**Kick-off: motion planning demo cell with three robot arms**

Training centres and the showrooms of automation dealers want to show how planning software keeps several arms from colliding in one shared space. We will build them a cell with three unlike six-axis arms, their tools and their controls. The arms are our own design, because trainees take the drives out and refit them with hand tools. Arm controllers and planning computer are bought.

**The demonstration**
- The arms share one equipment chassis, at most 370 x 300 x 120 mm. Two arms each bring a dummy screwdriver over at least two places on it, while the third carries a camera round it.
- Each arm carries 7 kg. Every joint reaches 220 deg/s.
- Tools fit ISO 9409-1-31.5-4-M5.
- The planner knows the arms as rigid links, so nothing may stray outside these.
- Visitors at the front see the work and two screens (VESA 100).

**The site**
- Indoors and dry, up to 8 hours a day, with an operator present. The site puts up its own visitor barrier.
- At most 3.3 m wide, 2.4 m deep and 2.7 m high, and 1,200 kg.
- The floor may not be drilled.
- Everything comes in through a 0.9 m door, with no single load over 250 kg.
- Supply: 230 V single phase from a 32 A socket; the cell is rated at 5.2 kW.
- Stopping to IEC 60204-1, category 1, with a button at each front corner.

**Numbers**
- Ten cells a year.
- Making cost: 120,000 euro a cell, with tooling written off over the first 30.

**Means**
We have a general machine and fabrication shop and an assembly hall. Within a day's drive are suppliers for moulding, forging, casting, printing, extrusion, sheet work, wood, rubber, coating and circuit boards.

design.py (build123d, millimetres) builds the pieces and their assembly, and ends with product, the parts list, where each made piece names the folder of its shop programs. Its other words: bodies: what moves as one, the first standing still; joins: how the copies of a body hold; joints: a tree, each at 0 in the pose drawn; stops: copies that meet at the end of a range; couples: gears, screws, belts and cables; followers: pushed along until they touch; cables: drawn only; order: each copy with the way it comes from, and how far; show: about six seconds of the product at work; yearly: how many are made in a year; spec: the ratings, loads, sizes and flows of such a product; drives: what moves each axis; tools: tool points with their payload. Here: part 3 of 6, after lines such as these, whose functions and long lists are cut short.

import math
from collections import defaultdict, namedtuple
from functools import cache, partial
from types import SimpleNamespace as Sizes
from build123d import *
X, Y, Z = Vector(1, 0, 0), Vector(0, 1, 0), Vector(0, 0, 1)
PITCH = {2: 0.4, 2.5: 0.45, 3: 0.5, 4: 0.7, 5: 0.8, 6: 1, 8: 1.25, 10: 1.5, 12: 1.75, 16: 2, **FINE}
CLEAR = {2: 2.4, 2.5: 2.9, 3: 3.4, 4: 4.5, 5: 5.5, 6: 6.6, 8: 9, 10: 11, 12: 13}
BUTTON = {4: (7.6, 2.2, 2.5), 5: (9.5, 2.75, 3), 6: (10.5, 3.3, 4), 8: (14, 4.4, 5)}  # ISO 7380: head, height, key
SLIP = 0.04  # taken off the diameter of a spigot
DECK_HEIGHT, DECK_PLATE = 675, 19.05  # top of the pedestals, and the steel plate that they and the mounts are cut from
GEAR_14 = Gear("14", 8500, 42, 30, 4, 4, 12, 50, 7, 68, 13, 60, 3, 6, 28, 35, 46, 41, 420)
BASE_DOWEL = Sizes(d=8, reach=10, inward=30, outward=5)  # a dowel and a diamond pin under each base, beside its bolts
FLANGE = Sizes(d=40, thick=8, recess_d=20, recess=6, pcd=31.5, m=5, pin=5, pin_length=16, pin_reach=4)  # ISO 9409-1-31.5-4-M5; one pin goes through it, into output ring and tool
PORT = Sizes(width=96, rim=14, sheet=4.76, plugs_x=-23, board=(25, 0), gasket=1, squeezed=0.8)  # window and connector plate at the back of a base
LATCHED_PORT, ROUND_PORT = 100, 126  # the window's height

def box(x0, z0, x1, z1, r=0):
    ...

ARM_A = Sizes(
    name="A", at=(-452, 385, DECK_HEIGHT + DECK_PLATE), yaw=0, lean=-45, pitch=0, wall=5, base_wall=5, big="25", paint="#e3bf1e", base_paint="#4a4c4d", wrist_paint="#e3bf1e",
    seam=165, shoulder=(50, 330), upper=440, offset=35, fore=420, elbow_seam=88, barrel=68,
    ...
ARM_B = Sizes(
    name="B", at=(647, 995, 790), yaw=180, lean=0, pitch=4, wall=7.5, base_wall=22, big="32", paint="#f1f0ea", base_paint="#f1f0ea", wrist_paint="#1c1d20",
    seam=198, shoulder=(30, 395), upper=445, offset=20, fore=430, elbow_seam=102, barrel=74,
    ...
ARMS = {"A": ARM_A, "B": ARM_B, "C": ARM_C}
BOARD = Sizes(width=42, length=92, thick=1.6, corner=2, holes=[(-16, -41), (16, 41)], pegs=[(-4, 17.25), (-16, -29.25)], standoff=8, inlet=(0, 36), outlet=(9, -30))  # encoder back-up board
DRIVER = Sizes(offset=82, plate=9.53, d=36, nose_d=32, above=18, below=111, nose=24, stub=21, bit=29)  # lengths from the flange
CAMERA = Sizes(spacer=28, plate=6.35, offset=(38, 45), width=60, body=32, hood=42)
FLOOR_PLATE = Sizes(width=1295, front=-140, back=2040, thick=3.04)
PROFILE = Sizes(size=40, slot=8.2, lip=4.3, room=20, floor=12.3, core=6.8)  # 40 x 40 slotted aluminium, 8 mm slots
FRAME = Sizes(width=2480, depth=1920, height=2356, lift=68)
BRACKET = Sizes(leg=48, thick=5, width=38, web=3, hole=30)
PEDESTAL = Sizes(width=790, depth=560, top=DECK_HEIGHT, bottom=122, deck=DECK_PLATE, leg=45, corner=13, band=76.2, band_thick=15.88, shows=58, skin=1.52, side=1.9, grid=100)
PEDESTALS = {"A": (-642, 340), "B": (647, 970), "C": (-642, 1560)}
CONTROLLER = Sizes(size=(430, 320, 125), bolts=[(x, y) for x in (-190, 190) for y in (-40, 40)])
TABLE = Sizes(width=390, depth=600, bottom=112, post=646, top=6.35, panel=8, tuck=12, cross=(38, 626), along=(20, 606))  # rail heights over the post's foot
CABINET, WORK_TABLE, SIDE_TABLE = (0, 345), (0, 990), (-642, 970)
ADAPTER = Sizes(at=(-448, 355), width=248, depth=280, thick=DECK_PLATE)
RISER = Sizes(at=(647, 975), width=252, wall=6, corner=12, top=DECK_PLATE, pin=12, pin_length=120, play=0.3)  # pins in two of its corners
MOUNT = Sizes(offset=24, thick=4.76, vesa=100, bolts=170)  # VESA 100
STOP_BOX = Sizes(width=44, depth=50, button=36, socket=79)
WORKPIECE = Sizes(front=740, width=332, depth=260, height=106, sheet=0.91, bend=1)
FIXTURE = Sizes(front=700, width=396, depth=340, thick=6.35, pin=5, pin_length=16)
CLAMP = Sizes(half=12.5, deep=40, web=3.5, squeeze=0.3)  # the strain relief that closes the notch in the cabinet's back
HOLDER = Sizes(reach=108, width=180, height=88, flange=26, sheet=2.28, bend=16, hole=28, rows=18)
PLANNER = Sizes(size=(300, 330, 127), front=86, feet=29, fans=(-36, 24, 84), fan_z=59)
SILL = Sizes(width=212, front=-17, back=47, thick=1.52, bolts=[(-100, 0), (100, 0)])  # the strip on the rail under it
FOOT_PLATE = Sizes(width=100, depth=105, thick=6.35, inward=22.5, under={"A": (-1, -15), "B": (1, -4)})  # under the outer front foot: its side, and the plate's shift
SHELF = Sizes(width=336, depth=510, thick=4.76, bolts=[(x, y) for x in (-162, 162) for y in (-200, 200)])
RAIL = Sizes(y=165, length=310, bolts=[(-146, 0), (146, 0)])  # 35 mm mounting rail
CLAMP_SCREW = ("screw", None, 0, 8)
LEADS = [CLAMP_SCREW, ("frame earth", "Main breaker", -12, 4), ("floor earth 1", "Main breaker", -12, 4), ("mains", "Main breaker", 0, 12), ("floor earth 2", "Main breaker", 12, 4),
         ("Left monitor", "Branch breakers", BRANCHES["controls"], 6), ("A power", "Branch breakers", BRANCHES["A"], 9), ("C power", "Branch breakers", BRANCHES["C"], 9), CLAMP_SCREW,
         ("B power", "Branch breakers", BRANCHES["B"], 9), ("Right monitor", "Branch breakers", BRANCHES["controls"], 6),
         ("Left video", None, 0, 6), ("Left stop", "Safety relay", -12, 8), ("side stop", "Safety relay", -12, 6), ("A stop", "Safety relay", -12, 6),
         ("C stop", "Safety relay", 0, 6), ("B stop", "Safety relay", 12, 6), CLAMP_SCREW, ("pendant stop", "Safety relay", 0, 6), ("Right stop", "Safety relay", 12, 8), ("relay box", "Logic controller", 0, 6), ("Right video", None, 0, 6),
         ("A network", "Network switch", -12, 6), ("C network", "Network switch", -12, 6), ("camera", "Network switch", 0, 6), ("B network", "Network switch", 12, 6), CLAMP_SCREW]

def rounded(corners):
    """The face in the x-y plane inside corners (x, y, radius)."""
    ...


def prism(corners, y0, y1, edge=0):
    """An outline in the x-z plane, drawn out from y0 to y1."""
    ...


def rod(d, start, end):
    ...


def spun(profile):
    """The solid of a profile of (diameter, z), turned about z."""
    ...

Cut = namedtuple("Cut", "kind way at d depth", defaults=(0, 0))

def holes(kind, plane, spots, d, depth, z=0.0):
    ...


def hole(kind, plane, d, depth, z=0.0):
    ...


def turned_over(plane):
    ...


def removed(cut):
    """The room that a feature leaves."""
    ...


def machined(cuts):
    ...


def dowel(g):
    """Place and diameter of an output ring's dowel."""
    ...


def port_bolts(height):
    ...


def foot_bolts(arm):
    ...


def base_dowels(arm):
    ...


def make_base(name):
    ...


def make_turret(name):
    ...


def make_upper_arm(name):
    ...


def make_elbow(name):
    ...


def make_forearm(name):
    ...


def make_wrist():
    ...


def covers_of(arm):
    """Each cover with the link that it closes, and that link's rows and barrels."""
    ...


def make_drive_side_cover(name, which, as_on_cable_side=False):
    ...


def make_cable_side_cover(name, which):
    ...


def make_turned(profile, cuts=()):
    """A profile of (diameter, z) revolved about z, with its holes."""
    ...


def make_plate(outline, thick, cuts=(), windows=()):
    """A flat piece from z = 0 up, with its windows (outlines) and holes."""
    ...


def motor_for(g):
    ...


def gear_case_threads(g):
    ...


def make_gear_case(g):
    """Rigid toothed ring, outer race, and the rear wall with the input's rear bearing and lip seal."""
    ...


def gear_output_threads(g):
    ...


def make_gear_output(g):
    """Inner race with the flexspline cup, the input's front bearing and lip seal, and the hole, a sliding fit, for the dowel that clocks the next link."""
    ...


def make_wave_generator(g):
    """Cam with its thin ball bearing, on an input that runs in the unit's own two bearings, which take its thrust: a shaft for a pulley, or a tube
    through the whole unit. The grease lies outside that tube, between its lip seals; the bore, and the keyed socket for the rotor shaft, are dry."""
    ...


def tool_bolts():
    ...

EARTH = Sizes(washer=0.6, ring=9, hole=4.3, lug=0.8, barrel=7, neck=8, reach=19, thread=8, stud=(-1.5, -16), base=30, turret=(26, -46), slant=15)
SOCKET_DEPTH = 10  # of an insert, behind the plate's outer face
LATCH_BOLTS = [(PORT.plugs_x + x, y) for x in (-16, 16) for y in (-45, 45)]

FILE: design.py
# The 31 contacts for the motors: 18 phases, six brake pairs and earth.
ROUND = {"motor": Sizes(name="Round", shell="24-31", rating="31 contacts, 500 V 13 A", at=(PORT.plugs_x, -42), flange=42.9, holes=34.92, hole=38.5, ring=45),
         "signal": Sizes(name="Signal", shell="20-41", rating="41 contacts, 250 V 7.5 A", at=(PORT.plugs_x, 7), flange=36.5, holes=29.36, hole=32, ring=39)}
NETWORK_PORT, AIR_PORT = (22, 50), (PORT.plugs_x, 54)


def board_at(latched):
    """On the round connectors' plate it lies lower, under the network socket."""
    return PORT.board[0], PORT.board[1] - (0 if latched else 12)


def board_bolts(latched):
    return [(board_at(latched)[0] + x, board_at(latched)[1] - y) for x, y in BOARD.holes]


def round_bolts(kind):
    return corners(ROUND[kind].holes / 2, ROUND[kind].holes / 2)


def port_plate_cuts(latched):
    t = PORT.sheet
    cuts = through("drill", port_bolts(LATCHED_PORT if latched else ROUND_PORT), CLEAR[4], t) + through("drill", board_bolts(latched), 4.2, t) + through("thread", [EARTH.stud, *LATCH_BOLTS * latched], 4, t)
    for kind, r in () if latched else ROUND.items():
        cuts += through("drill", [r.at], r.hole, t) + through("thread", relative(round_bolts(kind), r.at, (0, 0)), 3, t)
    return cuts + ([] if latched else through("drill", [NETWORK_PORT], 12.2, t) + through("thread", [AIR_PORT], 5, t))


def port_outline(latched):
    return rectangle(PORT.width + 2 * PORT.rim, (LATCHED_PORT if latched else ROUND_PORT) + 2 * PORT.rim, 8)


def port_plate(latched):
    """Outline, thickness, holes and windows."""
    return port_outline(latched), PORT.sheet, port_plate_cuts(latched), [box(PORT.plugs_x - 16, -36, PORT.plugs_x + 16, 36, 3)] if latched else []


def make_port_plate(latched):
    return make_plate(*port_plate(latched))


def port_gasket(latched):
    height = LATCHED_PORT if latched else ROUND_PORT
    return port_outline(latched), PORT.gasket, through("drill", port_bolts(height), CLEAR[4], PORT.gasket), [rectangle(PORT.width + 2, height + 2, 6)]


def make_port_gasket(latched):
    return make_plate(*port_gasket(latched))


def make_earth_lug(e):
    """A ring terminal; its barrel points along x."""
    with BuildPart() as part:
        with BuildSketch():
            SlotCenterPoint((e.ring / 3, 0), (0, 0), e.ring)
            Circle(e.hole / 2, mode=Mode.SUBTRACT)
        extrude(amount=e.lug)
        with BuildSketch(Plane.YZ.offset(e.neck)):
            with Locations((0, e.barrel / 2 + 0.2)):
                Circle(e.barrel / 2)
        extrude(amount=e.reach - e.neck)
    return part.part


def make_latch_socket():
    """Bulkhead housing with its insert, and the pivots of the two levers."""
    with BuildPart() as part:
        with BuildSketch():
            RectangleRounded(44, 100, 4)
            with Locations([(x - PORT.plugs_x, y) for x, y in LATCH_BOLTS]):
                Circle(CLEAR[4] / 2, mode=Mode.SUBTRACT)
        extrude(amount=4)
        with BuildSketch():
            RectangleRounded(42, 80, 5)
        extrude(amount=26)
        with BuildSketch():
            RectangleRounded(30, 68, 3)
        extrude(amount=-SOCKET_DEPTH)
        add([prism([(x - 1, 14), (x + 1, 14), (x + 1, 25), (x - 1, 25)], y - 9, y + 9) for x in (-21.5, 21.5) for y in (-28, 28)])
    return part.part


LATCH_GLANDS = [(0, -19), (0, 19)]


def make_latch_hood():
    with BuildPart() as part:
        with BuildSketch(Plane.XY.offset(26)):
            RectangleRounded(44, 92, 6)
        with BuildSketch(Plane.XY.offset(100)):
            RectangleRounded(40, 76, 6)
        loft()
        add([Pos(x, y) * spun([(0, 99), (29, 99), (29, 107), (25, 107), (25, 110), (29, 110), (29, 119), (21, 124), (0, 124)]) for x, y in LATCH_GLANDS])
        add([rod(14, (-25, y, 35), (25, y, 35)) for y in (-30, 30)])
    return part.part


def make_latch_lever():
    """It pivots on the socket and hooks over the hood's pins; this one lies toward +y."""
    arm = rounded([(19, 11, 4), (36, 11, 3), (62, 24, 5), (62, 38, 5), (40, 36, 0), (38, 46, 3), (23, 46, 4)])
    with BuildPart() as part:
        add([Solid.extrude(Plane.YZ.offset(x) * arm, (1.5, 0, 0)) for x in (-26.5, 25)])
        add([rod(9, (-26, 56, 31), (26, 56, 31)), *(rod(7, (s * 22.5, 28, 19), (s * 28, 28, 19)) for s in (-1, 1))])
    return part.part


def make_round_socket(kind):
    r = ROUND[kind]
    with BuildPart() as part:
        with BuildSketch():
            RectangleRounded(r.flange, r.flange, 3)
            with Locations(round_bolts(kind)):
                Circle(CLEAR[3] / 2, mode=Mode.SUBTRACT)
        extrude(amount=3)
        add(spun([(0, -SOCKET_DEPTH), (r.hole - 0.5, -SOCKET_DEPTH), (r.hole - 0.5, 14), (0, 14)]))
    return part.part


def make_round_plug(kind):
    """With its ribbed coupling ring, and the saddle and two screws of its cable clamp."""
    d = ROUND[kind].ring
    with BuildPart() as part:
        add(spun([(0, 14), (d - 2, 14), (d - 2, 34), (32, 35), (32, 52), (37, 53), (37, 72), (26, 82), (22, 84), (22, 125), (17, 130), (0, 130)]))
        with Locations(Z * 24), PolarLocations(d / 2 - 1, 12):
            Box(2, 4, 16)
        add([brick(-6, -19, 85, 6, 19, 94), *(rod(6, (-8.5, y, 89.5), (8.5, y, 89.5)) for y in (-15, 15))])
    return part.part


def make_air_elbow():
    """A push-in elbow on an M5 stem; its mouth looks down, and is plugged: no air is used in this cell."""
    with BuildPart() as part:
        add([spun([(0, -4), (5, -4), (5, 0), (12, 0), (12, 9), (10, 10), (10, 24), (0, 26)]), rod(11, (0, 0, 19), (0, -18, 19))])
    return part.part


def make_network_plug():
    return make_turned([(0, -12), (12, -12), (12, 0), (17, 0), (17, 4), (14, 4), (14, 36), (8, 48), (0, 48)])


def make_board():
    """With holes for its screws and for the pegs of the cell holder."""
    b = BOARD
    return make_plate(rectangle(b.width, b.length, b.corner), b.thick, through("drill", b.holes, 3.2, b.thick) + through("drill", b.pegs, 2.6, b.thick))


# ================================================================ tools; z = 0 is the flange's face
def driver_plate_outline():
    return [(-25, -25, 24), (DRIVER.offset + 36, -25, 4), (DRIVER.offset + 36, 25, 4), (-25, 25, 24)]


DRIVER_CLAMP = Vector(DRIVER.offset + 27, 0, DRIVER.plate / 2)


def driver_plate_cuts():
    t = DRIVER.plate
    return [*holes("drill", Plane.XY, tool_bolts(), CLEAR[FLANGE.m], t + 0.5, t), *holes("bore", Plane.XY, [(DRIVER.offset, 0)], DRIVER.d + 0.04, t + 0.5, t), *hole("ream", Plane.XY, FLANGE.recess_d, t + 2, t),
            *holes("ream", Plane.XY, dowel(GEAR_14)[0], FLANGE.pin, t + 2, t), Cut("drill", -Y, DRIVER_CLAMP - Y * 25, CLEAR[4], 25), Cut("thread", Y, DRIVER_CLAMP + Y * 25, 4, 24)]


def make_driver_plate():
    """The screw across the slit clamps the driver."""
    with BuildPart() as part:
        add(make_plate(driver_plate_outline(), DRIVER.plate, driver_plate_cuts()))
        with Locations((DRIVER.offset, 0)):
            Box(40, 2, 40, align=(Align.MIN, Align.CENTER, Align.CENTER), mode=Mode.SUBTRACT)
    return part.part


def pilot_profile():
    """Pressed into the driver's plate; it centres that in the flange's recess."""
    d, top = FLANGE.recess_d, DRIVER.plate
    return [(0, -4), (d - 1, -4), (d - SLIP, -3.5), (d - SLIP, -0.5), (d + SLIP, 0), (d + SLIP, top - 0.5), (d - 1, top), (0, top)]


def make_pilot():
    return make_turned(pilot_profile())


def driver_profile():
    """A solid mock-up of a screwdriver, which has no lead and no feeder."""
    d = DRIVER
    end = d.below + d.nose
    return [(0, -d.above - d.stub), (9, -d.above - d.stub), (10, 0.5 - d.above - d.stub), (10, -d.above), (d.d - 2, -d.above), (d.d, 1 - d.above), (d.d, d.below), (d.nose_d, d.below),
            (d.nose_d, end - 1), (d.nose_d - 2, end), (6, end), (6, end - 14), (0, end - 14)]


def make_driver_body():
    return make_turned(driver_profile())


def bit_profile():
    return [(0, -12), (5, -12), (6 - SLIP, -11.5), (6 - SLIP, 0), (9, 0), (9, 18), (4, 18), (4, DRIVER.bit - 2), (1.5, DRIVER.bit), (0, DRIVER.bit)]


def make_driver_bit():
    return make_turned(bit_profile())


def spacer_profile():
    top = CAMERA.spacer
    return [(0, -3), (FLANGE.recess_d - 1, -3), (FLANGE.recess_d - SLIP, -2.5), (FLANGE.recess_d - SLIP, 0), (66, 0), (68, 1), (68, 21), (66, 22), (44, 22), (44, top), (0, top)]


def spacer_cuts():
    return holes("drill", Plane.XY, tool_bolts(), CLEAR[FLANGE.m], CAMERA.spacer + 0.5, CAMERA.spacer) + holes("ream", Plane.XY, dowel(GEAR_14)[0], FLANGE.pin, CAMERA.spacer + 2, CAMERA.spacer)


def make_camera_spacer():
    return make_turned(spacer_profile(), spacer_cuts())


CAMERA_BOLTS = [(20, -20), (-20, 20), (20, 20)]


def camera_plate_outline():
    (x, y), w = CAMERA.offset, CAMERA.width / 2
    return [(-22, -22, 20), (20, -22, 10), (x + w, y - w, 6), (x + w, y + w, 6), (x - w, y + w, 6), (-22, 20, 10)]


def camera_plate_cuts():
    (x, y), t = CAMERA.offset, CAMERA.plate
    return [*holes("drill", Plane.XY, tool_bolts(), CLEAR[FLANGE.m], t, t), *holes("drill", Plane.XY, [(x + u, y + v) for u, v in CAMERA_BOLTS], CLEAR[4], t, t)]


def make_camera_plate():
    return make_plate(camera_plate_outline(), CAMERA.plate, camera_plate_cuts())


def camera_threads():
    return holes("drill", turned_over(Plane.XY), [(u, -v) for u, v in CAMERA_BOLTS], 4, 8)


def make_camera():
    """Smart camera with three M12 sockets. They stand empty in this cell, where it is only carried; a patch lead from the forearm's socket would feed it."""
    w, sockets = CAMERA.width, ((-17, 14), (0, 20), (17, 14))
    with BuildPart() as part:
        with BuildSketch():
            RectangleRounded(w, w, 8)
        extrude(amount=CAMERA.body)
        add([rod(14, (x, 0, z), (x, -w / 2 - 9, z)) for x, z in sockets])
        add([*machined(camera_threads()), *(rod(9, (x, 0.5 - w / 2, z), (x, -w, z)) for x, z in sockets)], mode=Mode.SUBTRACT)
    return part.part


def make_camera_light():
    w, z = CAMERA.width, CAMERA.body
    with BuildPart() as part:
        for level, size in ((z, w), (z + 16, w + 2), (z + 28, w + 14), (z + CAMERA.hood, w + 14)):
            with BuildSketch(Plane.XY.offset(level)):
                RectangleRounded(size, size, 8)
        loft(ruled=True)
        add(rod(30, Z * z, Z * (z + CAMERA.hood)), mode=Mode.SUBTRACT)
    return part.part


# ================================================================ slotted profile, frame and tables
HALF = PROFILE.size / 2


def profile_outline():
    p = PROFILE
    side = [(HALF, -HALF, 2), (HALF, -p.slot / 2, 0.5), (HALF - p.lip, -p.slot / 2, 0.5), (HALF - p.lip, -p.room / 2, 0.5), (HALF - p.lip - 2.2, -p.room / 2, 0.5), (HALF - p.floor, -4, 0.5)]
    side += [(x, -y, r) for x, y, r in side[:0:-1]]
    return [(x * c - y * s, x * s + y * c, r) for c, s in ((1, 0), (0, 1), (-1, 0), (0, -1)) for x, y, r in side]


def make_profile(length, cuts=()):
    with BuildPart() as part:
        with BuildSketch() as shape:
            add(rounded(profile_outline()))
            Circle(PROFILE.core / 2, mode=Mode.SUBTRACT)
        extrude(shape.sketch, length)
        if cuts:
            add(machined(cuts), mode=Mode.SUBTRACT)
    return part.part


def end_threads(length):
    return [Cut("tap", -Z, Vector(), 8, 24), Cut("tap", Z, Z * length, 8, 24)]


def foot_holes(length, m):
    return [Cut("drill", Y, Vector(0, HALF, z), CLEAR[m], PROFILE.size) for z in (BRACKET.hole, length - BRACKET.hole)]


def table_post_cuts():
    """Rails are drawn against the post by a screw in their core; its head lies on the slot's floor."""
    cuts = [Cut("tap", Z, Z * TABLE.post, 8, 24), Cut("tap", -Y, POST_EARTH, 4, 6.5)]
    for way, levels in ((X, TABLE.cross), (Y, TABLE.along)):
        cuts += [Cut("drill", way, way * HALF + Z * z, CLEAR[8], PROFILE.size) for z in levels]
        cuts += [Cut("drill", w, w * HALF + Z * z, BUTTON[8][0] + 0.5, PROFILE.floor) for z in levels for w in (way, -way)]
    return cuts


SILL_EARTH, POST_EARTH = Vector(-13, HALF, 1000), Vector(13, -HALF, 300)

def profiles():
    """Length and features of each piece that is sawn from the profile."""
    size, f = PROFILE.size, FRAME
    sill, narrow, wide, deep = f.width - 2 * size, TABLE.width - 2 * size, PEDESTAL.width - 2 * size, TABLE.depth - 2 * size
    shelf = [Cut("tap", Y, Vector(TABLE.width / 2 - HALF - x, HALF, deep / 2 + y), 4, 6.5) for x, y in SHELF.bolts if x > 0]
    return {"Frame post": (f.height - size, []), "Frame head rail": (f.width, []), "Frame sill rail": (sill, foot_holes(sill, 12) + [Cut("tap", Y, SILL_EARTH, 4, 6.5)]), "Frame side rail": (f.depth - 2 * size, []),
            "Table post": (TABLE.post, table_post_cuts()), "Table cross rail": (narrow, end_threads(narrow) + foot_holes(narrow, 8)),
            "Side table cross rail": (wide, end_threads(wide) + foot_holes(wide, 8)), "Table side rail": (deep, end_threads(deep) + shelf)}


def slot_nut_threads(m):
    return [Cut("drill", Z, Z * -0.8, m, 10.4)]


def make_slot_nut(m):
    """z = 0 is the profile's face; the slot runs along x."""
    half = [(3.9, -0.8), (3.9, -PROFILE.lip), (6.9, -PROFILE.lip), (6.9, -8), (4.5, -11.2)]
    with BuildPart() as part:
        with BuildSketch(Plane.YZ):
            Polygon(*[(-y, z) for y, z in half], *half[::-1], align=None)
        extrude(amount=10, both=True)
        add(machined(slot_nut_threads(m)), mode=Mode.SUBTRACT)
    return part.part


def make_bracket(foot_hole):
    """Die-cast gusset; its legs lie along x and z."""
    b = BRACKET
    with BuildPart() as part:
        with BuildSketch(Plane.XZ):
            Polygon((0, 0), (b.leg, 0), (b.leg, 12), (26, 19), (19, 26), (12, b.leg), (0, b.leg), align=None)
        extrude(amount=b.width / 2, both=True)
        with Locations((b.thick, 0, b.thick)):
            Box(b.leg, b.width - 2 * b.web, b.leg, align=(Align.MIN, Align.CENTER, Align.MIN), mode=Mode.SUBTRACT)
        add([rod(foot_hole, (b.hole, 0, 0), (b.hole, 0, b.thick)), rod(CLEAR[8], (0, 0, b.hole), (b.thick, 0, b.hole))], mode=Mode.SUBTRACT)
    return part.part


def make_foot(m, height):
    return make_turned([(0, 0), (56, 0), (56, 17), (30, 30), (m + 6, 30), (m + 6, 38), (m, 38), (m, height - 1), (m - 2, height), (0, height)])


def make_nut(m, flats, height):
    """ISO 4032, or ISO 4035."""
    with BuildPart() as part:
        with BuildSketch():
            RegularPolygon(flats / 2, 6, major_radius=False)
            Circle(m / 2, mode=Mode.SUBTRACT)
        extrude(amount=height)
    return part.part


def make_sunk_screw(m, length):
    """ISO 10642; z = 0 is the top of the head."""
    with BuildPart() as part:
        add(spun([(0, -length), (m, -length), (m, -0.62 * m), (2.24 * m, 0), (0, 0)]))
        with BuildSketch():
            RegularPolygon(BUTTON[m][2] / 2, 6, major_radius=False)
        extrude(amount=-0.4 * m, mode=Mode.SUBTRACT)
    return part.part


def rectangle(width, depth, r=0):
    return box(-width / 2, -depth / 2, width / 2, depth / 2, r)


def corners(x, y):
    return [(sx * x, sy * y) for sx in (-1, 1) for sy in (-1, 1)]


def through(kind, spots, d, thick):
    return holes(kind, Plane.XY, spots, d, thick, thick)


def relative(spots, origin, to):
    return [(x + origin[0] - to[0], y + origin[1] - to[1]) for x, y in spots]


def post_spots(width):
    return corners(width / 2 - HALF, TABLE.depth / 2 - HALF)


def fixture_centre():
    return 0, FIXTURE.front + FIXTURE.depth / 2


FIXTURE_BOLTS = corners(178, 110)
MAST_AT, MAST_BOLTS = (-300, 800), corners(32, 20)
SIGN_BOLTS = corners(143, 132.5)
SIGN_Z, PANEL_Z = 573.5, TABLE.bottom + sum(TABLE.cross) / 2
PLANNER_BOLTS = corners(120, 130)


def planner_centre():
    return CABINET[0], PLANNER.front + PLANNER.size[1] / 2


def grid_spots():
    return [(i * PEDESTAL.grid, j * PEDESTAL.grid) for i in range(-3, 4) for j in range(-2, 3)]


def deck_bolts():
    return corners(250, PEDESTAL.depth / 2 - PEDESTAL.band_thick / 2 - 1)


def foot_spots():
    return corners(PEDESTAL.width / 2 - PEDESTAL.leg / 2, PEDESTAL.depth / 2 - PEDESTAL.leg / 2)


CASTOR_SPOTS = corners(300, 120)
SKIN_MIDDLE = (PEDESTAL.top + PEDESTAL.bottom) / 2
SKIN_HEIGHT = PEDESTAL.top - PEDESTAL.bottom - 2 * (PEDESTAL.deck + PEDESTAL.shows)
SKIN_ROW = SKIN_HEIGHT / 2 - 9
SKIN_BOLTS = [(x, SKIN_ROW) for x in (-325, -175, 0, 175, 325)] + [(x, -SKIN_ROW) for x in (-325, 0, 325)]
SKIN_EXTRAS = {"Pedestal skin": Sizes(bolts=[(-175, -SKIN_ROW), (175, -SKIN_ROW)], holes=[*corners(225, SKIN_ROW), *corners(338, 163), (-338, 0), (338, 0)]), "Pedestal skin B": Sizes(bolts=[], holes=[])}
SIDE_BOLTS = corners(190, SKIN_ROW)
HOLDER_BOLTS, HOLDER_LEVEL = corners((HOLDER.width + HOLDER.flange + 6) / 2, HOLDER.rows), -159
VENTS = [box(x - 75, y - 4, x + 75, y + 4, 4) for x in (-95, 95) for y in range(-108, 109, 24)]  # let the controller's heat out
PEDESTAL_EARTH, FLOOR_EARTH, SHELF_EARTH = (290, 205), (0, -170), (-140, 105)
PANEL_EARTH = {"Cabinet side": (-130, 0), "Service panel": (130, 0), "Cabinet back": (0, 0), "Cabinet top": (0, 200)}  # a pressed-in stud in each
EARTH_BAR = Sizes(at=(0, 95), length=148, width=9, high=7, ways=14, pitch=9, bolts=[(-69, 0), (69, 0)])  # on the shelf
JOIN_BOLTS = [(x, z) for x in (0, 50) for z in (-13, 13)]
# Ties make one block of pedestals and tables, so that no pedestal tilts alone when an arm's brakes close. B is joined to the work table at the back as at the front,
# over a block that makes up the table's greater depth, and the two tables are joined high and low by plates that take shear
JOIN_BLOCK = Sizes(start=-12, end=62, high=50, thick=WORK_TABLE[1] + TABLE.depth / 2 - PEDESTALS["B"][1] - PEDESTAL.depth / 2)
TIE = Sizes(thick=4.76, column=203, along=120)
TIE_REACH = {n: abs(PEDESTALS[n][1] - SIDE_TABLE[1]) - TIE.column - TABLE.depth / 2 + HALF for n in "AC"}
TIE_SPAN = WORK_TABLE[0] - TABLE.width / 2 - SIDE_TABLE[0] - PEDESTAL.width / 2 + PROFILE.size
SERVICE_BOLTS, SERVICE_SHEET = corners(TABLE.depth / 2 - HALF, 220), 1.52  # the cabinet's sides and back are steel and come off
BACK_BOLTS = corners(TABLE.width / 2 - HALF, 220)
CABINET_VENTS = [box(x - 50, y - 2, x + 50, y + 2, 2) for x in (60, 180) for y in range(60, 241, 12)]  # too narrow for a finger, and far from the terminals
SIDE_TABLE_BOLTS = [(x, 262) for x in (-343, 343)]
FIXTURE_PINS = corners(WORKPIECE.width / 2 - 4, WORKPIECE.depth / 2 - 4)  # inside the workpiece's corners
JOIN_REACH = PEDESTALS["B"][0] - 325 - (WORK_TABLE[0] + TABLE.width / 2 - HALF)


def dowel_spots(name):
    """Those of an arm's base, in the cell."""
    return relative(base_dowels(ARMS[name]), ARMS[name].at, (0, 0))


def riser_pins():
    reach = RISER.width / 2 - RISER.wall - RISER.pin / 2 - RISER.play
    return [(-reach, -reach), (reach, reach)]


def reamed(spots, d, thick):
    return holes("ream", Plane.XY, spots, d, thick + 2, thick)


def deck_dowels():
    """The three decks are alike, so each has the holes for all three mounts"""
    return (reamed([spot for n in "AC" for spot in relative(dowel_spots(n), (0, 0), PEDESTALS[n])], BASE_DOWEL.d, DECK_PLATE)
            + reamed(relative(riser_pins(), RISER.at, PEDESTALS["B"]), RISER.pin, DECK_PLATE))


def notched(half, low, high, notch, up):
    """A panel with a notch from its lower edge."""
    return [(-half, low, 2), (-notch, low), (-notch, up, 3), (notch, up, 3), (notch, low), (half, low, 2), (half, high, 2), (-half, high, 2)]


def plates():
    """Outline, thickness, holes and windows of each flat piece of the cell."""
    p, t, fp, size, tuck = PEDESTAL, TABLE, FLOOR_PLATE, PROFILE.size, 2 * TABLE.tuck
    sunk = lambda width: through("sink", post_spots(width), 8, t.top)
    stud = lambda name, thick=SERVICE_SHEET: through("drill", [PANEL_EARTH[name]], 4, thick)
    cross_high = t.cross[1] - t.cross[0] - size + tuck
    rail, side = t.bottom + t.cross[0] + HALF - PANEL_Z, rectangle(t.depth - 16, t.along[1] - t.along[0] + 16, 4)
    return {
        "Floor plate": (rectangle(fp.width, fp.back - fp.front, 10), fp.thick, through("drill", [FLOOR_EARTH], 4, fp.thick), []),
        "Pedestal top": (rectangle(p.width, p.depth, p.corner), p.deck, through("thread", grid_spots(), 10, p.deck) + through("sink", deck_bolts(), 6, p.deck) + deck_dowels(), []),
        "Pedestal floor": (rectangle(p.width, p.depth, p.corner), p.deck, through("thread", foot_spots(), 16, p.deck) + through("thread", CASTOR_SPOTS, 12, p.deck) + through("drill", CONTROLLER.bolts, CLEAR[6], p.deck)
                           + holes("tap", Plane.XY, [PEDESTAL_EARTH], 4, 8, p.deck),
                           [box(-255, s * 150 - 80, 255, s * 150 + 80, 30) for s in (-1, 1)]),
        "Pedestal side": (rectangle(p.depth - 2 * p.leg - 2, SKIN_HEIGHT, 2), p.side, through("drill", SIDE_BOLTS + relative(HOLDER_BOLTS, (0, HOLDER_LEVEL), (0, 0)), CLEAR[4], p.side), VENTS),
        "Joining plate": (box(-JOIN_REACH - 15, -27, 62, 27, 4), 4.76, through("drill", JOIN_BOLTS + [(-JOIN_REACH, 0)], CLEAR[6], 4.76), []),
        "Pedestal tie": (box(-max(TIE_REACH.values()) - 15, -25, 62, 25, 4), TIE.thick, through("drill", JOIN_BOLTS + [(-x, 0) for x in TIE_REACH.values()], CLEAR[6], TIE.thick), []),
        "Table tie": (rectangle(TIE_SPAN + 30, 2 * TIE.along + 50, 4), TIE.thick, through("drill", corners(TIE_SPAN / 2, TIE.along), CLEAR[6], TIE.thick), []),
        "Service panel": (side, SERVICE_SHEET, through("drill", SERVICE_BOLTS, CLEAR[6], SERVICE_SHEET) + stud("Service panel"), []),
        "Cabinet top": (box(-t.width / 2, -t.depth / 2, t.width / 2, WORK_TABLE[1] - CABINET[1] - t.depth / 2 - 2, 2), t.top, sunk(t.width) + stud("Cabinet top", t.top), []),
        "Work table top": (rectangle(t.width, t.depth, 2), t.top, sunk(t.width) + through("thread", relative(FIXTURE_BOLTS, fixture_centre(), WORK_TABLE), 6, t.top), []),
        "Side table top": (rectangle(p.width, t.depth, 2), t.top, sunk(p.width) + through("thread", relative(MAST_BOLTS, MAST_AT, SIDE_TABLE), 6, t.top), []),
        "Cabinet front": (notched(t.width / 2 - size + t.tuck, rail + BRACKET.leg, cross_high / 2, 152, rail + 147), t.panel,
                          through("drill", [(x, y + SIGN_Z - PANEL_Z) for x, y in SIGN_BOLTS], CLEAR[5], t.panel), []),
        "Cabinet back": (notched(t.width / 2 - 8, rail - 32, 32 - rail, lanes()[-1] + 5, rail + 2 * CLAMP.half - 3), SERVICE_SHEET, through("drill", BACK_BOLTS, CLEAR[6], SERVICE_SHEET) + stud("Cabinet back"), []),
        "Cabinet side": (side, SERVICE_SHEET, through("drill", SERVICE_BOLTS, CLEAR[6], SERVICE_SHEET) + stud("Cabinet side"), CABINET_VENTS),
        "Cabinet sill": (box(-SILL.width / 2, SILL.front, SILL.width / 2, SILL.back, 3), SILL.thick, through("drill", SILL.bolts, CLEAR[4], SILL.thick), []),
        "Foot plate": (rectangle(FOOT_PLATE.width, FOOT_PLATE.depth, 2), FOOT_PLATE.thick, [], []),
        "Side table front": (rectangle(p.width - 2 * size + tuck, cross_high, 2), t.panel, through("drill", SIDE_TABLE_BOLTS, CLEAR[5], t.panel), []),
        "Sign plate": (rectangle(308, 287, 2), 3, through("drill", SIGN_BOLTS, CLEAR[5], 3), []),
        "Sign": (rectangle(306, 120, 1), 2, [], []),
        "Cabinet shelf": (rectangle(SHELF.width, SHELF.depth, 4), SHELF.thick, through("drill", SHELF.bolts + relative(PLANNER_BOLTS, planner_centre(), CABINET), CLEAR[4], SHELF.thick)
                          + through("thread", [SHELF_EARTH, *relative(EARTH_BAR.bolts, EARTH_BAR.at, (0, 0)), *((x, RAIL.y) for x, _ in RAIL.bolts)], 4, SHELF.thick), []),
        "Fixture plate": (rectangle(FIXTURE.width, FIXTURE.depth, 3), FIXTURE.thick, through("drill", FIXTURE_BOLTS, CLEAR[6], FIXTURE.thick)
                          + reamed(FIXTURE_PINS, FIXTURE.pin, FIXTURE.thick), []),
        "Mast foot": (rectangle(92, 64, 4), MAST.foot, through("drill", MAST_BOLTS, CLEAR[6], MAST.foot), []),
        "Mast gusset": ([(0, 0), (MAST.gusset[0], 0), (*MAST.gusset, 10), (0, MAST.gusset[1])], MAST.foot, [], []),
        "Monitor plate": (box(-65, -100, 65, 100, 8), MOUNT.thick, through("drill", corners(MOUNT.vesa / 2, MOUNT.vesa / 2), CLEAR[4], MOUNT.thick)
                          + through("drill", [(MOUNT.offset, s * MOUNT.bolts / 2) for s in (-1, 1)], CLEAR[6], MOUNT.thick), []),
    }


def make_flat_piece(name):
    outline, thick, cuts, windows = plates()[name]
    return make_plate(outline, thick, cuts, windows)


# ================================================================ pedestals
LEG_LENGTH = PEDESTAL.top - PEDESTAL.bottom - 2 * PEDESTAL.deck
LEG_WALL = 3


def make_pedestal_leg():
    with BuildPart() as part:
        with BuildSketch():
            RectangleRounded(PEDESTAL.leg, PEDESTAL.leg, PEDESTAL.corner)
            RectangleRounded(PEDESTAL.leg - 2 * LEG_WALL, PEDESTAL.leg - 2 * LEG_WALL, PEDESTAL.corner - LEG_WALL, mode=Mode.SUBTRACT)
        extrude(amount=LEG_LENGTH)
    return part.part


SWITCH_BOLTS = [(-60, -14), (60, -14)]


def bands():
    """Length and holes of the bands. They run along x; y = 0 is the edge on the deck, z = 0 the outer face."""
    p = PEDESTAL
    row = SKIN_ROW - LEG_LENGTH / 2
    tapped = lambda spots, m: holes("thread", Plane.XY, spots, m, p.band_thick)
    common = tapped([(x, row) for x, y in SKIN_BOLTS if y > 0], 4) + [Cut("tap", Y, Vector(x, 0, y - p.depth / 2), 6, 14) for x, y in deck_bolts() if y > 0]
    long = lambda columns: (p.width - 2 * p.leg, tapped([(x, z - 31) for x in columns for z in (-13, 13)], 6) + common)
    return {"Pedestal band": long([s * x for s in (-1, 1) for x in range(175, 326, 50)]), "Pedestal grid band": long(range(-325, 326, 50)),
            "Pedestal side band": (p.depth - 2 * p.leg, tapped([(x, row) for x, y in SIDE_BOLTS if y > 0], 4) + holes("drill", Plane.XY, SWITCH_BOLTS, CLEAR[6], p.band_thick)
                                   + tapped([(s * (TIE.column - x), z - 31) for s in (-1, 1) for x, z in JOIN_BOLTS], 6))}


def make_band(name):
    length, cuts = bands()[name]
    with BuildPart() as part:
        Box(length, PEDESTAL.band, PEDESTAL.band_thick, align=(Align.CENTER, Align.MAX, Align.MAX))
        add(machined(cuts), mode=Mode.SUBTRACT)
    return part.part


# Ears that cover the legs beside the bands: (side, up or down).
SKIN_EARS = {"Pedestal skin": [(-1, -1), (1, -1)], "Pedestal skin B": [(1, -1), (1, 1)]}
SKIN_RETURN = 25


def bent_strip(points, radius, thick, y0, y1):
    """Sheet along a line of (x, z) points on its inner side, bent to the left, from y0 to y1."""
    path = [Vector(p) for p in points]
    normals = [Z.cross((b - a).normalized()) for a, b in zip(path, path[1:])]
    turns = [0, *(m.cross(n).Z for m, n in zip(normals, normals[1:])), 0]
    outer = [p - (m + n) * (thick / (1 + m.dot(n))) for p, m, n in zip(path, normals[:1] + normals, normals + normals[-1:])]
    one = [(p.X, p.Y, abs(t) > 0.1 and radius + thick * (t < 0)) for p, t in zip(path, turns)]
    other = [(p.X, p.Y, abs(t) > 0.1 and radius + thick * (t > 0)) for p, t in zip(outer, turns)]
    return prism(one + other[::-1], y0, y1)


def skin_bolts(name):
    return SKIN_BOLTS + SKIN_EXTRAS[name].bolts


def skin_holes(name):
    return skin_bolts(name) + SKIN_EXTRAS[name].holes


def make_skin(name):
    """Its inner face lies on z = 0, and its ends wrap round the legs toward -z."""
    p, half, tall = PEDESTAL, PEDESTAL.width / 2, LEG_LENGTH / 2 - 1
    back, edge = -p.corner - SKIN_RETURN, half - p.leg
    with BuildPart() as part:
        add(bent_strip([(half, back), (half, 0), (-half, 0), (-half, back)], p.corner, p.skin, -tall, tall))
        for up in (-1, 1):
            x0, x1 = (s * (edge if (s, up) in SKIN_EARS[name] else half + 10) for s in (-1, 1))
            with Locations(((x0 + x1) / 2, up * (SKIN_HEIGHT / 2 + 50), 0)):
                Box(x1 - x0, 100, 200, mode=Mode.SUBTRACT)
        add(machined(through("drill", skin_holes(name), CLEAR[4], p.skin)), mode=Mode.SUBTRACT)
    return part.part


def make_holder():
    """A hat section on z = 0, for a cable or the pendant."""
    h, half = HOLDER, HOLDER.width / 2
    line = [(half + h.flange + h.bend, h.sheet), (half + h.sheet, h.sheet), (half + h.sheet, h.reach), (-half - h.sheet, h.reach), (-half - h.sheet, h.sheet), (-half - h.flange - h.bend, h.sheet)]
    with BuildPart() as part:
        add(bent_strip(line[::-1], h.sheet, h.sheet, -h.hole, h.height - h.hole))
        add(machined(through("drill", HOLDER_BOLTS, CLEAR[4], h.sheet)), mode=Mode.SUBTRACT)
    return part.part


def lanes():
    """Where each entry of LEADS passes the clamp."""
    widths = [d + CLAMP.web for *_, d in LEADS]
    return [sum(widths[:k]) + w / 2 - sum(widths) / 2 for k, w in enumerate(widths)]


def clamp_bolts():
    return [(x, 0) for x, lead in zip(lanes(), LEADS) if lead is CLAMP_SCREW]


def make_cable_clamp():
    """One of two equal jaws; it grips on z = 0, with a notch for each lead."""
    with BuildPart() as part:
        with BuildSketch():
            RectangleRounded(2 * lanes()[-1] + 16, CLAMP.deep, 1)
            with Locations(clamp_bolts()):
                Circle(CLEAR[4] / 2, mode=Mode.SUBTRACT)
        extrude(amount=CLAMP.half)
        add([rod(lead[3] - CLAMP.squeeze, (x, -CLAMP.deep, 0), (x, CLAMP.deep, 0)) for x, lead in zip(lanes(), LEADS) if lead is not CLAMP_SCREW], mode=Mode.SUBTRACT)
    return part.part


def joining_block_cuts():
    return through("drill", JOIN_BOLTS, CLEAR[6], JOIN_BLOCK.thick)


def make_joining_block():
    b = JOIN_BLOCK
    return make_plate(box(b.start, -b.high / 2, b.end, b.high / 2), b.thick, joining_block_cuts())


def make_castor():
    """Lifted clear of the floor by the feet; z = 0 is the pedestal's underside."""
    with BuildPart() as part:
        add(spun([(0, 16), (12, 16), (12, 0), (62, 0), (62, -14), (0, -14)]))
        add(prism([(-28, -13), (30, -13), (42, -76, 10), (6, -86, 10)], -23, 23))
        add(Pos(24, 0, -73) * Rot(90, 0, 0) * spun([(0, -16), (68, -16), (75, -11), (75, 11), (68, 16), (0, 16)]))
    return part.part


def block_cuts(name):
    """Adapter under arm A and plate under arm B: threads and dowel holes for the base, sunk screws into the pedestal's grid."""
    block, arm, thick = (ADAPTER, ARM_A, ADAPTER.thick) if name == "A" else (RISER, ARM_B, RISER.top)
    pins = reamed(relative(dowel_spots(name), (0, 0), block.at), BASE_DOWEL.d, thick) + (reamed(riser_pins(), RISER.pin, thick) if name == "B" else [])
    return [*through("thread", relative(foot_bolts(arm), arm.at, block.at), 10, thick), *through("drill", block_bolts(name), CLEAR[10], thick), *holes("drill", Plane.XY, block_bolts(name), 17, 10.5, thick), *pins]


def block_bolts(name):
    grid = PEDESTAL.grid
    return relative([(x + 2 * grid * (name == "A"), y) for x, y in corners(grid, grid)], PEDESTALS[name], (ADAPTER if name == "A" else RISER).at)


def make_adapter():
    return make_plate(rectangle(ADAPTER.width, ADAPTER.depth), ADAPTER.thick, block_cuts("A"))


def make_riser_plate():
    return make_plate(rectangle(RISER.width, RISER.width, RISER.corner), RISER.top, block_cuts("B"))


RISER_LENGTH = ARM_B.at[2] - PEDESTAL.top - RISER.top


def make_riser():
    return make_plate(rectangle(RISER.width, RISER.width, RISER.corner), RISER_LENGTH, windows=[rectangle(RISER.width - 2 * RISER.wall, RISER.width - 2 * RISER.wall, RISER.corner - RISER.wall)])


MAST = Sizes(width=20, depth=30, wall=2, length=290, foot=6.35, gusset=(14, 46))


def make_mast():
    return make_plate(rectangle(MAST.width, MAST.depth), MAST.length, windows=[rectangle(MAST.width - 2 * MAST.wall, MAST.depth - 2 * MAST.wall)])


# ================================================================ the workpiece: a chassis, open below
def chassis_openings():
    """Windows and holes of the front wall: x from its middle, y from the top down."""
    slots = [box(-134, -22, -42, -7, 6), box(-135, -96, -53, -84, 2), box(-19, -78, -7, -26, 5)]
    return slots, [(-153, -13, 4), (-153, -50, 6), (120, -50, 11), (150, -50, 6), (150, -16, 4), (150, -86, 4), (-1, -84, 4), (-1, -97, 4), (138, -97, 4), (-160, -94, 4), (-153, -84, 4), (-142, -96, 4)]


def make_workpiece():
    """The top's inner face lies on z = 0; the walls hang toward -z."""
    w, t = WORKPIECE, WORKPIECE.sheet
    x, y, low, (slots, rounds) = w.width / 2 - t, w.depth / 2 - t, t - w.height, chassis_openings()
    front = Plane((0, -y + 1, 0), X, -Y).location
    with BuildPart() as part:
        add(bent_strip([(x, low), (x, 0), (-x, 0), (-x, low)], w.bend, t, w.bend + 1 - y, y - w.bend - 1))
        add(Rot(0, 0, 90) * bent_strip([(y, low), (y, 0), (-y, 0), (-y, low)], w.bend, t, w.bend + 1 - x, x - w.bend - 1))
        add([front * Solid.extrude(rounded(s), (0, 0, 4)) for s in slots] + [front * rod(d, (u, v, 0), (u, v, 4)) for u, v, d in rounds], mode=Mode.SUBTRACT)
    return part.part


# ================================================================ bought equipment
def make_case(size, edge=3, cuts=(), extras=()):
    """A rounded box that stands on z = 0."""
    with BuildPart() as part:
        Box(*size, align=(Align.CENTER, Align.CENTER, Align.MIN))
        fillet(part.edges().filter_by(Axis.Z), edge)
        if extras:
            add(list(extras))
        if cuts:
            add([removed(c) if isinstance(c, Cut) else c for c in cuts], mode=Mode.SUBTRACT)
    return part.part


def underside(spots, m, depth, z=0.0):
    return [Cut("drill", -Z, Vector(x, y, z), m, depth) for x, y in spots]


def brick(x0, y0, z0, x1, y1, z1):
    return Solid.make_box(x1 - x0, y1 - y0, z1 - z0, Plane((x0, y0, z0)))


CONTROLLER_SOCKETS = [Vector(x, CONTROLLER.size[1] / 2 + 14, 60) for x in (-160, -100, -40, 40, 100, 160)]


def make_controller():
    vents = [brick(x, -CONTROLLER.size[1] / 2, 25, x + 6, 4 - CONTROLLER.size[1] / 2, 100) for x in range(-180, 180, 30)]
    return make_case(CONTROLLER.size, 4, [*underside(CONTROLLER.bolts, 6, 12), *vents], [rod(30, at - Y * 15, at) for at in CONTROLLER_SOCKETS])


def make_planner():
    """Three fans behind slotted grilles."""
    p, front = PLANNER, -PLANNER.size[1] / 2
    grille = Plane((0, front, p.fan_z), X, -Y).location
    slots = [grille * brick(x + u - 2, low, -3, x + u + 2, low + 26, 0) for x in p.fans for u in range(-24, 25, 8) for low in (-28, 2)]
    with BuildPart() as part:
        add(make_case(p.size, 3, [*underside(PLANNER_BOLTS, 4, 10, -p.feet), *slots], [rod(16, (x, y, -p.feet), (x, y, 1)) for x, y in PLANNER_BOLTS]))
        add([grille * rod(28, (x, 0, -4), (x, 0, -1.5)) for x in p.fans])
    return part.part


def make_planner_display():
    return make_plate(box(-138, 72, -74, 90, 1), 1)


def make_planner_button():
    return make_turned([(0, 0), (22, 0), (20, 2), (0, 2)])


def make_rail():
    """EN 60715, 35 x 7.5."""
    half = [(13.5, 0), (13.5, 6.5), (17.5, 6.5), (17.5, 7.5), (12.5, 7.5), (12.5, 1)]
    with BuildPart() as part:
        with BuildSketch(Plane.YZ):
            Polygon(*half, *[(-y, z) for y, z in half[::-1]], align=None)
        extrude(amount=RAIL.length / 2, both=True)
        add(machined(through("drill", RAIL.bolts, CLEAR[4], 1)), mode=Mode.SUBTRACT)
    return part.part


def make_device(width, height, terminals):
    with BuildPart() as part:
        add([brick(-width / 2, -45, 3, width / 2, 45, height - 18), brick(-width / 2, -25, 3, width / 2, 25, height)])
        add([brick(-width, -15.5, 0, width, 15.5, 7.5), brick(-width, -17.5, 6.5, width, 17.5, 7.5)], mode=Mode.SUBTRACT)
        add([rod(4, (x, y, height - 21), (x, y, height)) for x in terminals for y in (-35, 35)], mode=Mode.SUBTRACT)
    return part.part


def earth_bar_ways():
    return [((k - (EARTH_BAR.ways - 1) / 2) * EARTH_BAR.pitch, 0) for k in range(EARTH_BAR.ways)]


def make_earth_bar():
    """The wires go in from above; the screws that clamp them are left off"""
    b = EARTH_BAR
    return make_plate(rectangle(b.length, b.width), b.high, through("drill", b.bolts, CLEAR[4], b.high) + holes("drill", Plane.XY, earth_bar_ways(), 4, b.high - 1, b.high))


def monitor_threads():
    return underside(corners(MOUNT.vesa / 2, MOUNT.vesa / 2), 4, 10)


MONITOR_DEPTH = 48
MONITOR_KEY = Sizes(width=9, height=3, proud=1, pitch=20)  # at the lower right of the bezel


def screen_outline(m):
    return box(m.rim - m.width / 2, m.chin - m.height / 2, m.width / 2 - m.rim, m.height / 2 - m.rim)


def make_monitor(m):
    """z = 0 is the VESA 100 face."""
    with BuildPart() as part:
        for z, width, height in ((10, 360, 230), (32, m.width - 10, m.height - 10), (34, m.width, m.height), (MONITOR_DEPTH, m.width, m.height)):
            with BuildSketch(Plane.XY.offset(z)):
                RectangleRounded(width, height, 4)
        loft(ruled=True)
        add(brick(-62, -62, 0, 62, 62, 10))
        with Locations([(m.width / 2 - MONITOR_KEY.pitch * (k + 1), MONITOR_KEY.height - m.height / 2, MONITOR_DEPTH) for k in range(m.keys)]):
            Box(MONITOR_KEY.width, MONITOR_KEY.height, 2 * MONITOR_KEY.proud)
        add([Pos(0, 0, MONITOR_DEPTH - 3) * Solid.extrude(rounded(screen_outline(m)), (0, 0, 3)), *machined(monitor_threads())], mode=Mode.SUBTRACT)
    return part.part


def make_screen(m):
    return make_plate(screen_outline(m), 2)


def stop_box_bolts(b):
    return [(0, -11), (0, 11 - b.height)]


def make_stop_box(b):
    """y = 0 is its top; the cable gland points down."""
    s = STOP_BOX
    with BuildPart() as part:
        with BuildSketch():
            with Locations((0, -b.height / 2)):
                RectangleRounded(s.width, b.height, 4)
        extrude(amount=s.depth)
        add(Plane((0, -b.height, s.depth / 2), X, -Y).location * spun([(0, -1), (26, -1), (26, 8), (22, 8), (22, 11), (28, 11), (28, 24), (18, 29), (0, 29)]))
        add(machined(through("drill", stop_box_bolts(b), CLEAR[4], s.depth) + holes("drill", Plane.XY, stop_box_bolts(b), 8, 7, s.depth)), mode=Mode.SUBTRACT)
    return part.part


def make_mushroom():
    return make_turned([(0, 0), (28, 0), (28, 7), (20, 7), (20, 12), (31, 12), (31, 20), (26, 24), (0, 26)])


def make_barrier_socket():
    """M12. Gate switch, two stop buttons and reset button are plugged in here; the site screws them to its barrier."""
    return make_turned([(0, 0), (20, 0), (20, 4), (12, 4), (12, 12), (9, 12), (9, 4), (0, 4)])


def switch_box_threads():
    return underside([(x, -40) for x, _ in SWITCH_BOLTS], 6, 12)


SWITCH_BOX = Sizes(size=(250, 106, 102), glands=[Vector(x, -65, 50) for x in (-60, 60)])


def make_switch_box():
    """z = 0 lies on the pedestal's side band. Its lid parts from it on the slant; the supply goes in by one gland and out by the other."""
    x, y, z = SWITCH_BOX.size[0] / 2, SWITCH_BOX.size[1] / 2, SWITCH_BOX.size[2]
    seams = [rod(2, (s * x, y + 5, 9), (s * x, -y - 5, z - 3)) for s in (-1, 1)]
    knobs = [rod(d, a, b) for s in (-1, 1) for d, a, b in ((12, (s * 108, 9, z - 1), (s * 108, 9, z + 16)), (7, (s * 100, y - 1, 9), (s * 100, y + 1.5, 9)))]
    return make_case(SWITCH_BOX.size, 3, [*switch_box_threads(), *seams], [rod(30, Z * (z - 2), Z * (z + 6)), brick(-22, -7, z - 2, 22, 7, z + 28), *knobs, *(rod(18, at + Y * 14, at) for at in SWITCH_BOX.glands)])


def make_junction_box():
    """Its face has four screws, empty slots and the glands of four leads."""
    slots = [brick(41, y - 5, 18, 45, y + 5, 34) for y in (-102, -86, -70)]
    return make_case((88, 255, 54), 3, slots, [*(rod(15, (40, y, 25), (52, y, 25)) for y in (-50, 0, 50, 100)), *(rod(6, (40, y, 27 + z), (45.5, y, 27 + z)) for y, z in corners(114, 20))])


SIDE_STOP = Sizes(d=44, length=90, rise=15, back=55)  # on the side table


def make_side_stop():
    """A round station on a stud."""
    s = SIDE_STOP
    with BuildPart() as part:
        add([Pos(0, s.rise) * spun([(0, 0), (s.d, 0), (s.d, s.length - 8), (s.d - 10, s.length), (0, s.length)]), rod(6, Z * -10, Z * 1)])
    return part.part


def make_flat_button():
    return make_turned([(0, 0), (24, 0), (24, 6), (18, 10), (0, 11)])


def make_relay_box():
    return make_case((150, 110, 84), 6, extras=[rod(30, (35, 0, 80), (35, 0, 100))])


MAINS_PLUG_LENGTH = 150


def make_mains_plug():
    """IEC 60309, 32 A; z = 0 is its mouth."""
    return make_turned([(50, 0), (57, 0), (57, -45), (68, -45), (68, -100), (44, -125), (30, -MAINS_PLUG_LENGTH), (0, -MAINS_PLUG_LENGTH), (0, -40), (50, -40)])


PENDANT = Sizes(length=150, height=180, thick=72, hook=20, top=(-38, -44), proud=3,
                bumper=[(-47, 12, 4), (-50, 68, 8), (-84, 64, 4), (-80, 12, 4)], grip=[(-96, 40, 3), (-96, 50, 3), (-192, 44, 5), (-188, 8, 5)])  # raised on both ends


def make_pendant():
    """Hangs by its hook on the holder's wall; the origin is on top of that wall, on its outer face."""
    p, wall = PENDANT, HOLDER.sheet
    with BuildPart() as part:
        with BuildSketch(Plane.YZ) as side:
            add(rounded([(p.top[0], 0, 6), (p.top[1], p.thick + 4, 12), (-30 - p.height, p.thick - 16, 18), (-28 - p.height, -14, 10), (-HOLDER.height - p.hook - 4, 0, 0)]))
        extrude(side.sketch, p.length / 2, both=True)
        with BuildSketch(Plane.YZ) as raised:
            add([rounded(p.bumper), rounded(p.grip)])
        extrude(raised.sketch, p.length / 2 + p.proud, both=True)
        add([brick(-30, -60, 0, 30, 4, 4), brick(-30, 0, -wall - 4, 30, 4, 4), brick(-30, -p.hook, -wall - 4, 30, 4, -wall)])
        add([rod(14, (-45, -72, 60), (-45, -72, 88)), brick(-47, -81, 86, -43, -63, 102), rod(18, (0, -p.height - 20, 20), (0, -p.height - 50, 20))])
    return part.part


# ================================================================ the parts list
PIECES, SHAPES = {}, {}
CAST, ALUMINIUM, STEEL, BLACK = "aluminium A356", "aluminium 6061-T6", "mild steel S235", "black paint"


def made(name, shape, material, finish, folder=None):
    SHAPES[name], PIECES[name] = shape, {"folder": folder or name.lower().replace(" ", "_"), "material": material, "finish": finish}


def bought(name, shape, article, finish=None, grams=None, threads=(), **words):
    """threads: the holes that screws go into."""
    listed = [{"male": False, "d": c.d, "pitch": PITCH[c.d], "from": list(c.at), "to": list(c.at - c.way * c.depth)} for c in threads]
    SHAPES[name], PIECES[name] = shape, {k: v for k, v in {"bought": article, "finish": finish, "grams": grams, "threads": listed, **words}.items() if v}


def stem(d, z0, z1, pitch=None):
    return [{"male": True, "d": d, "pitch": pitch or PITCH[d], "from": [0, 0, z0], "to": [0, 0, z1]}]


def list_links():
    for n, arm in ARMS.items():
        made(f"Base {n}", partial(make_base, n), CAST, f"{arm.base_paint} paint")
        for name, shape in (("Turret", make_turret), ("Upper arm", make_upper_arm), ("Elbow", make_elbow), ("Forearm", make_forearm)):
            made(f"{name} {n}", partial(shape, n), CAST, f"{arm.paint} paint")
        made(f"Wrist {n}", make_wrist, CAST, f"{arm.wrist_paint} paint", "wrist")
        for which in covers_of(arm):
            made(f"Drive side {which} {n}", partial(make_drive_side_cover, n, which), "PA12", f"{arm.paint} paint")
            made(f"Cable side {which} {n}", partial(make_cable_side_cover, n, which), "PA12", f"{arm.paint} paint")


def list_reducer(g, ratio):
    """Gives the names of its three parts."""
    unit = (f"strain wave reducer size {g.size}, {ratio}:1, {g.rpm} rpm, sealed unit with an input {'tube' if motor_for(g) else 'shaft'} in two bearings and lip seals, "
            f"and a crossed roller bearing for {g.tilt} N m of tilt")
    case, cup, generator = (f"{part} {g.size} ratio {ratio}" for part in ("Circular spline", "Flexspline", "Wave generator"))
    bought(case, partial(make_gear_case, g), unit, "blackened steel", round(0.55 * g.grams), gear_case_threads(g), material="steel")
    bought(cup, partial(make_gear_output, g), unit, "steel", round(0.33 * g.grams), gear_output_threads(g), material="steel")
    bought(generator, partial(make_wave_generator, g), unit, "steel", round(0.12 * g.grams), material="steel")
    return case, cup, generator
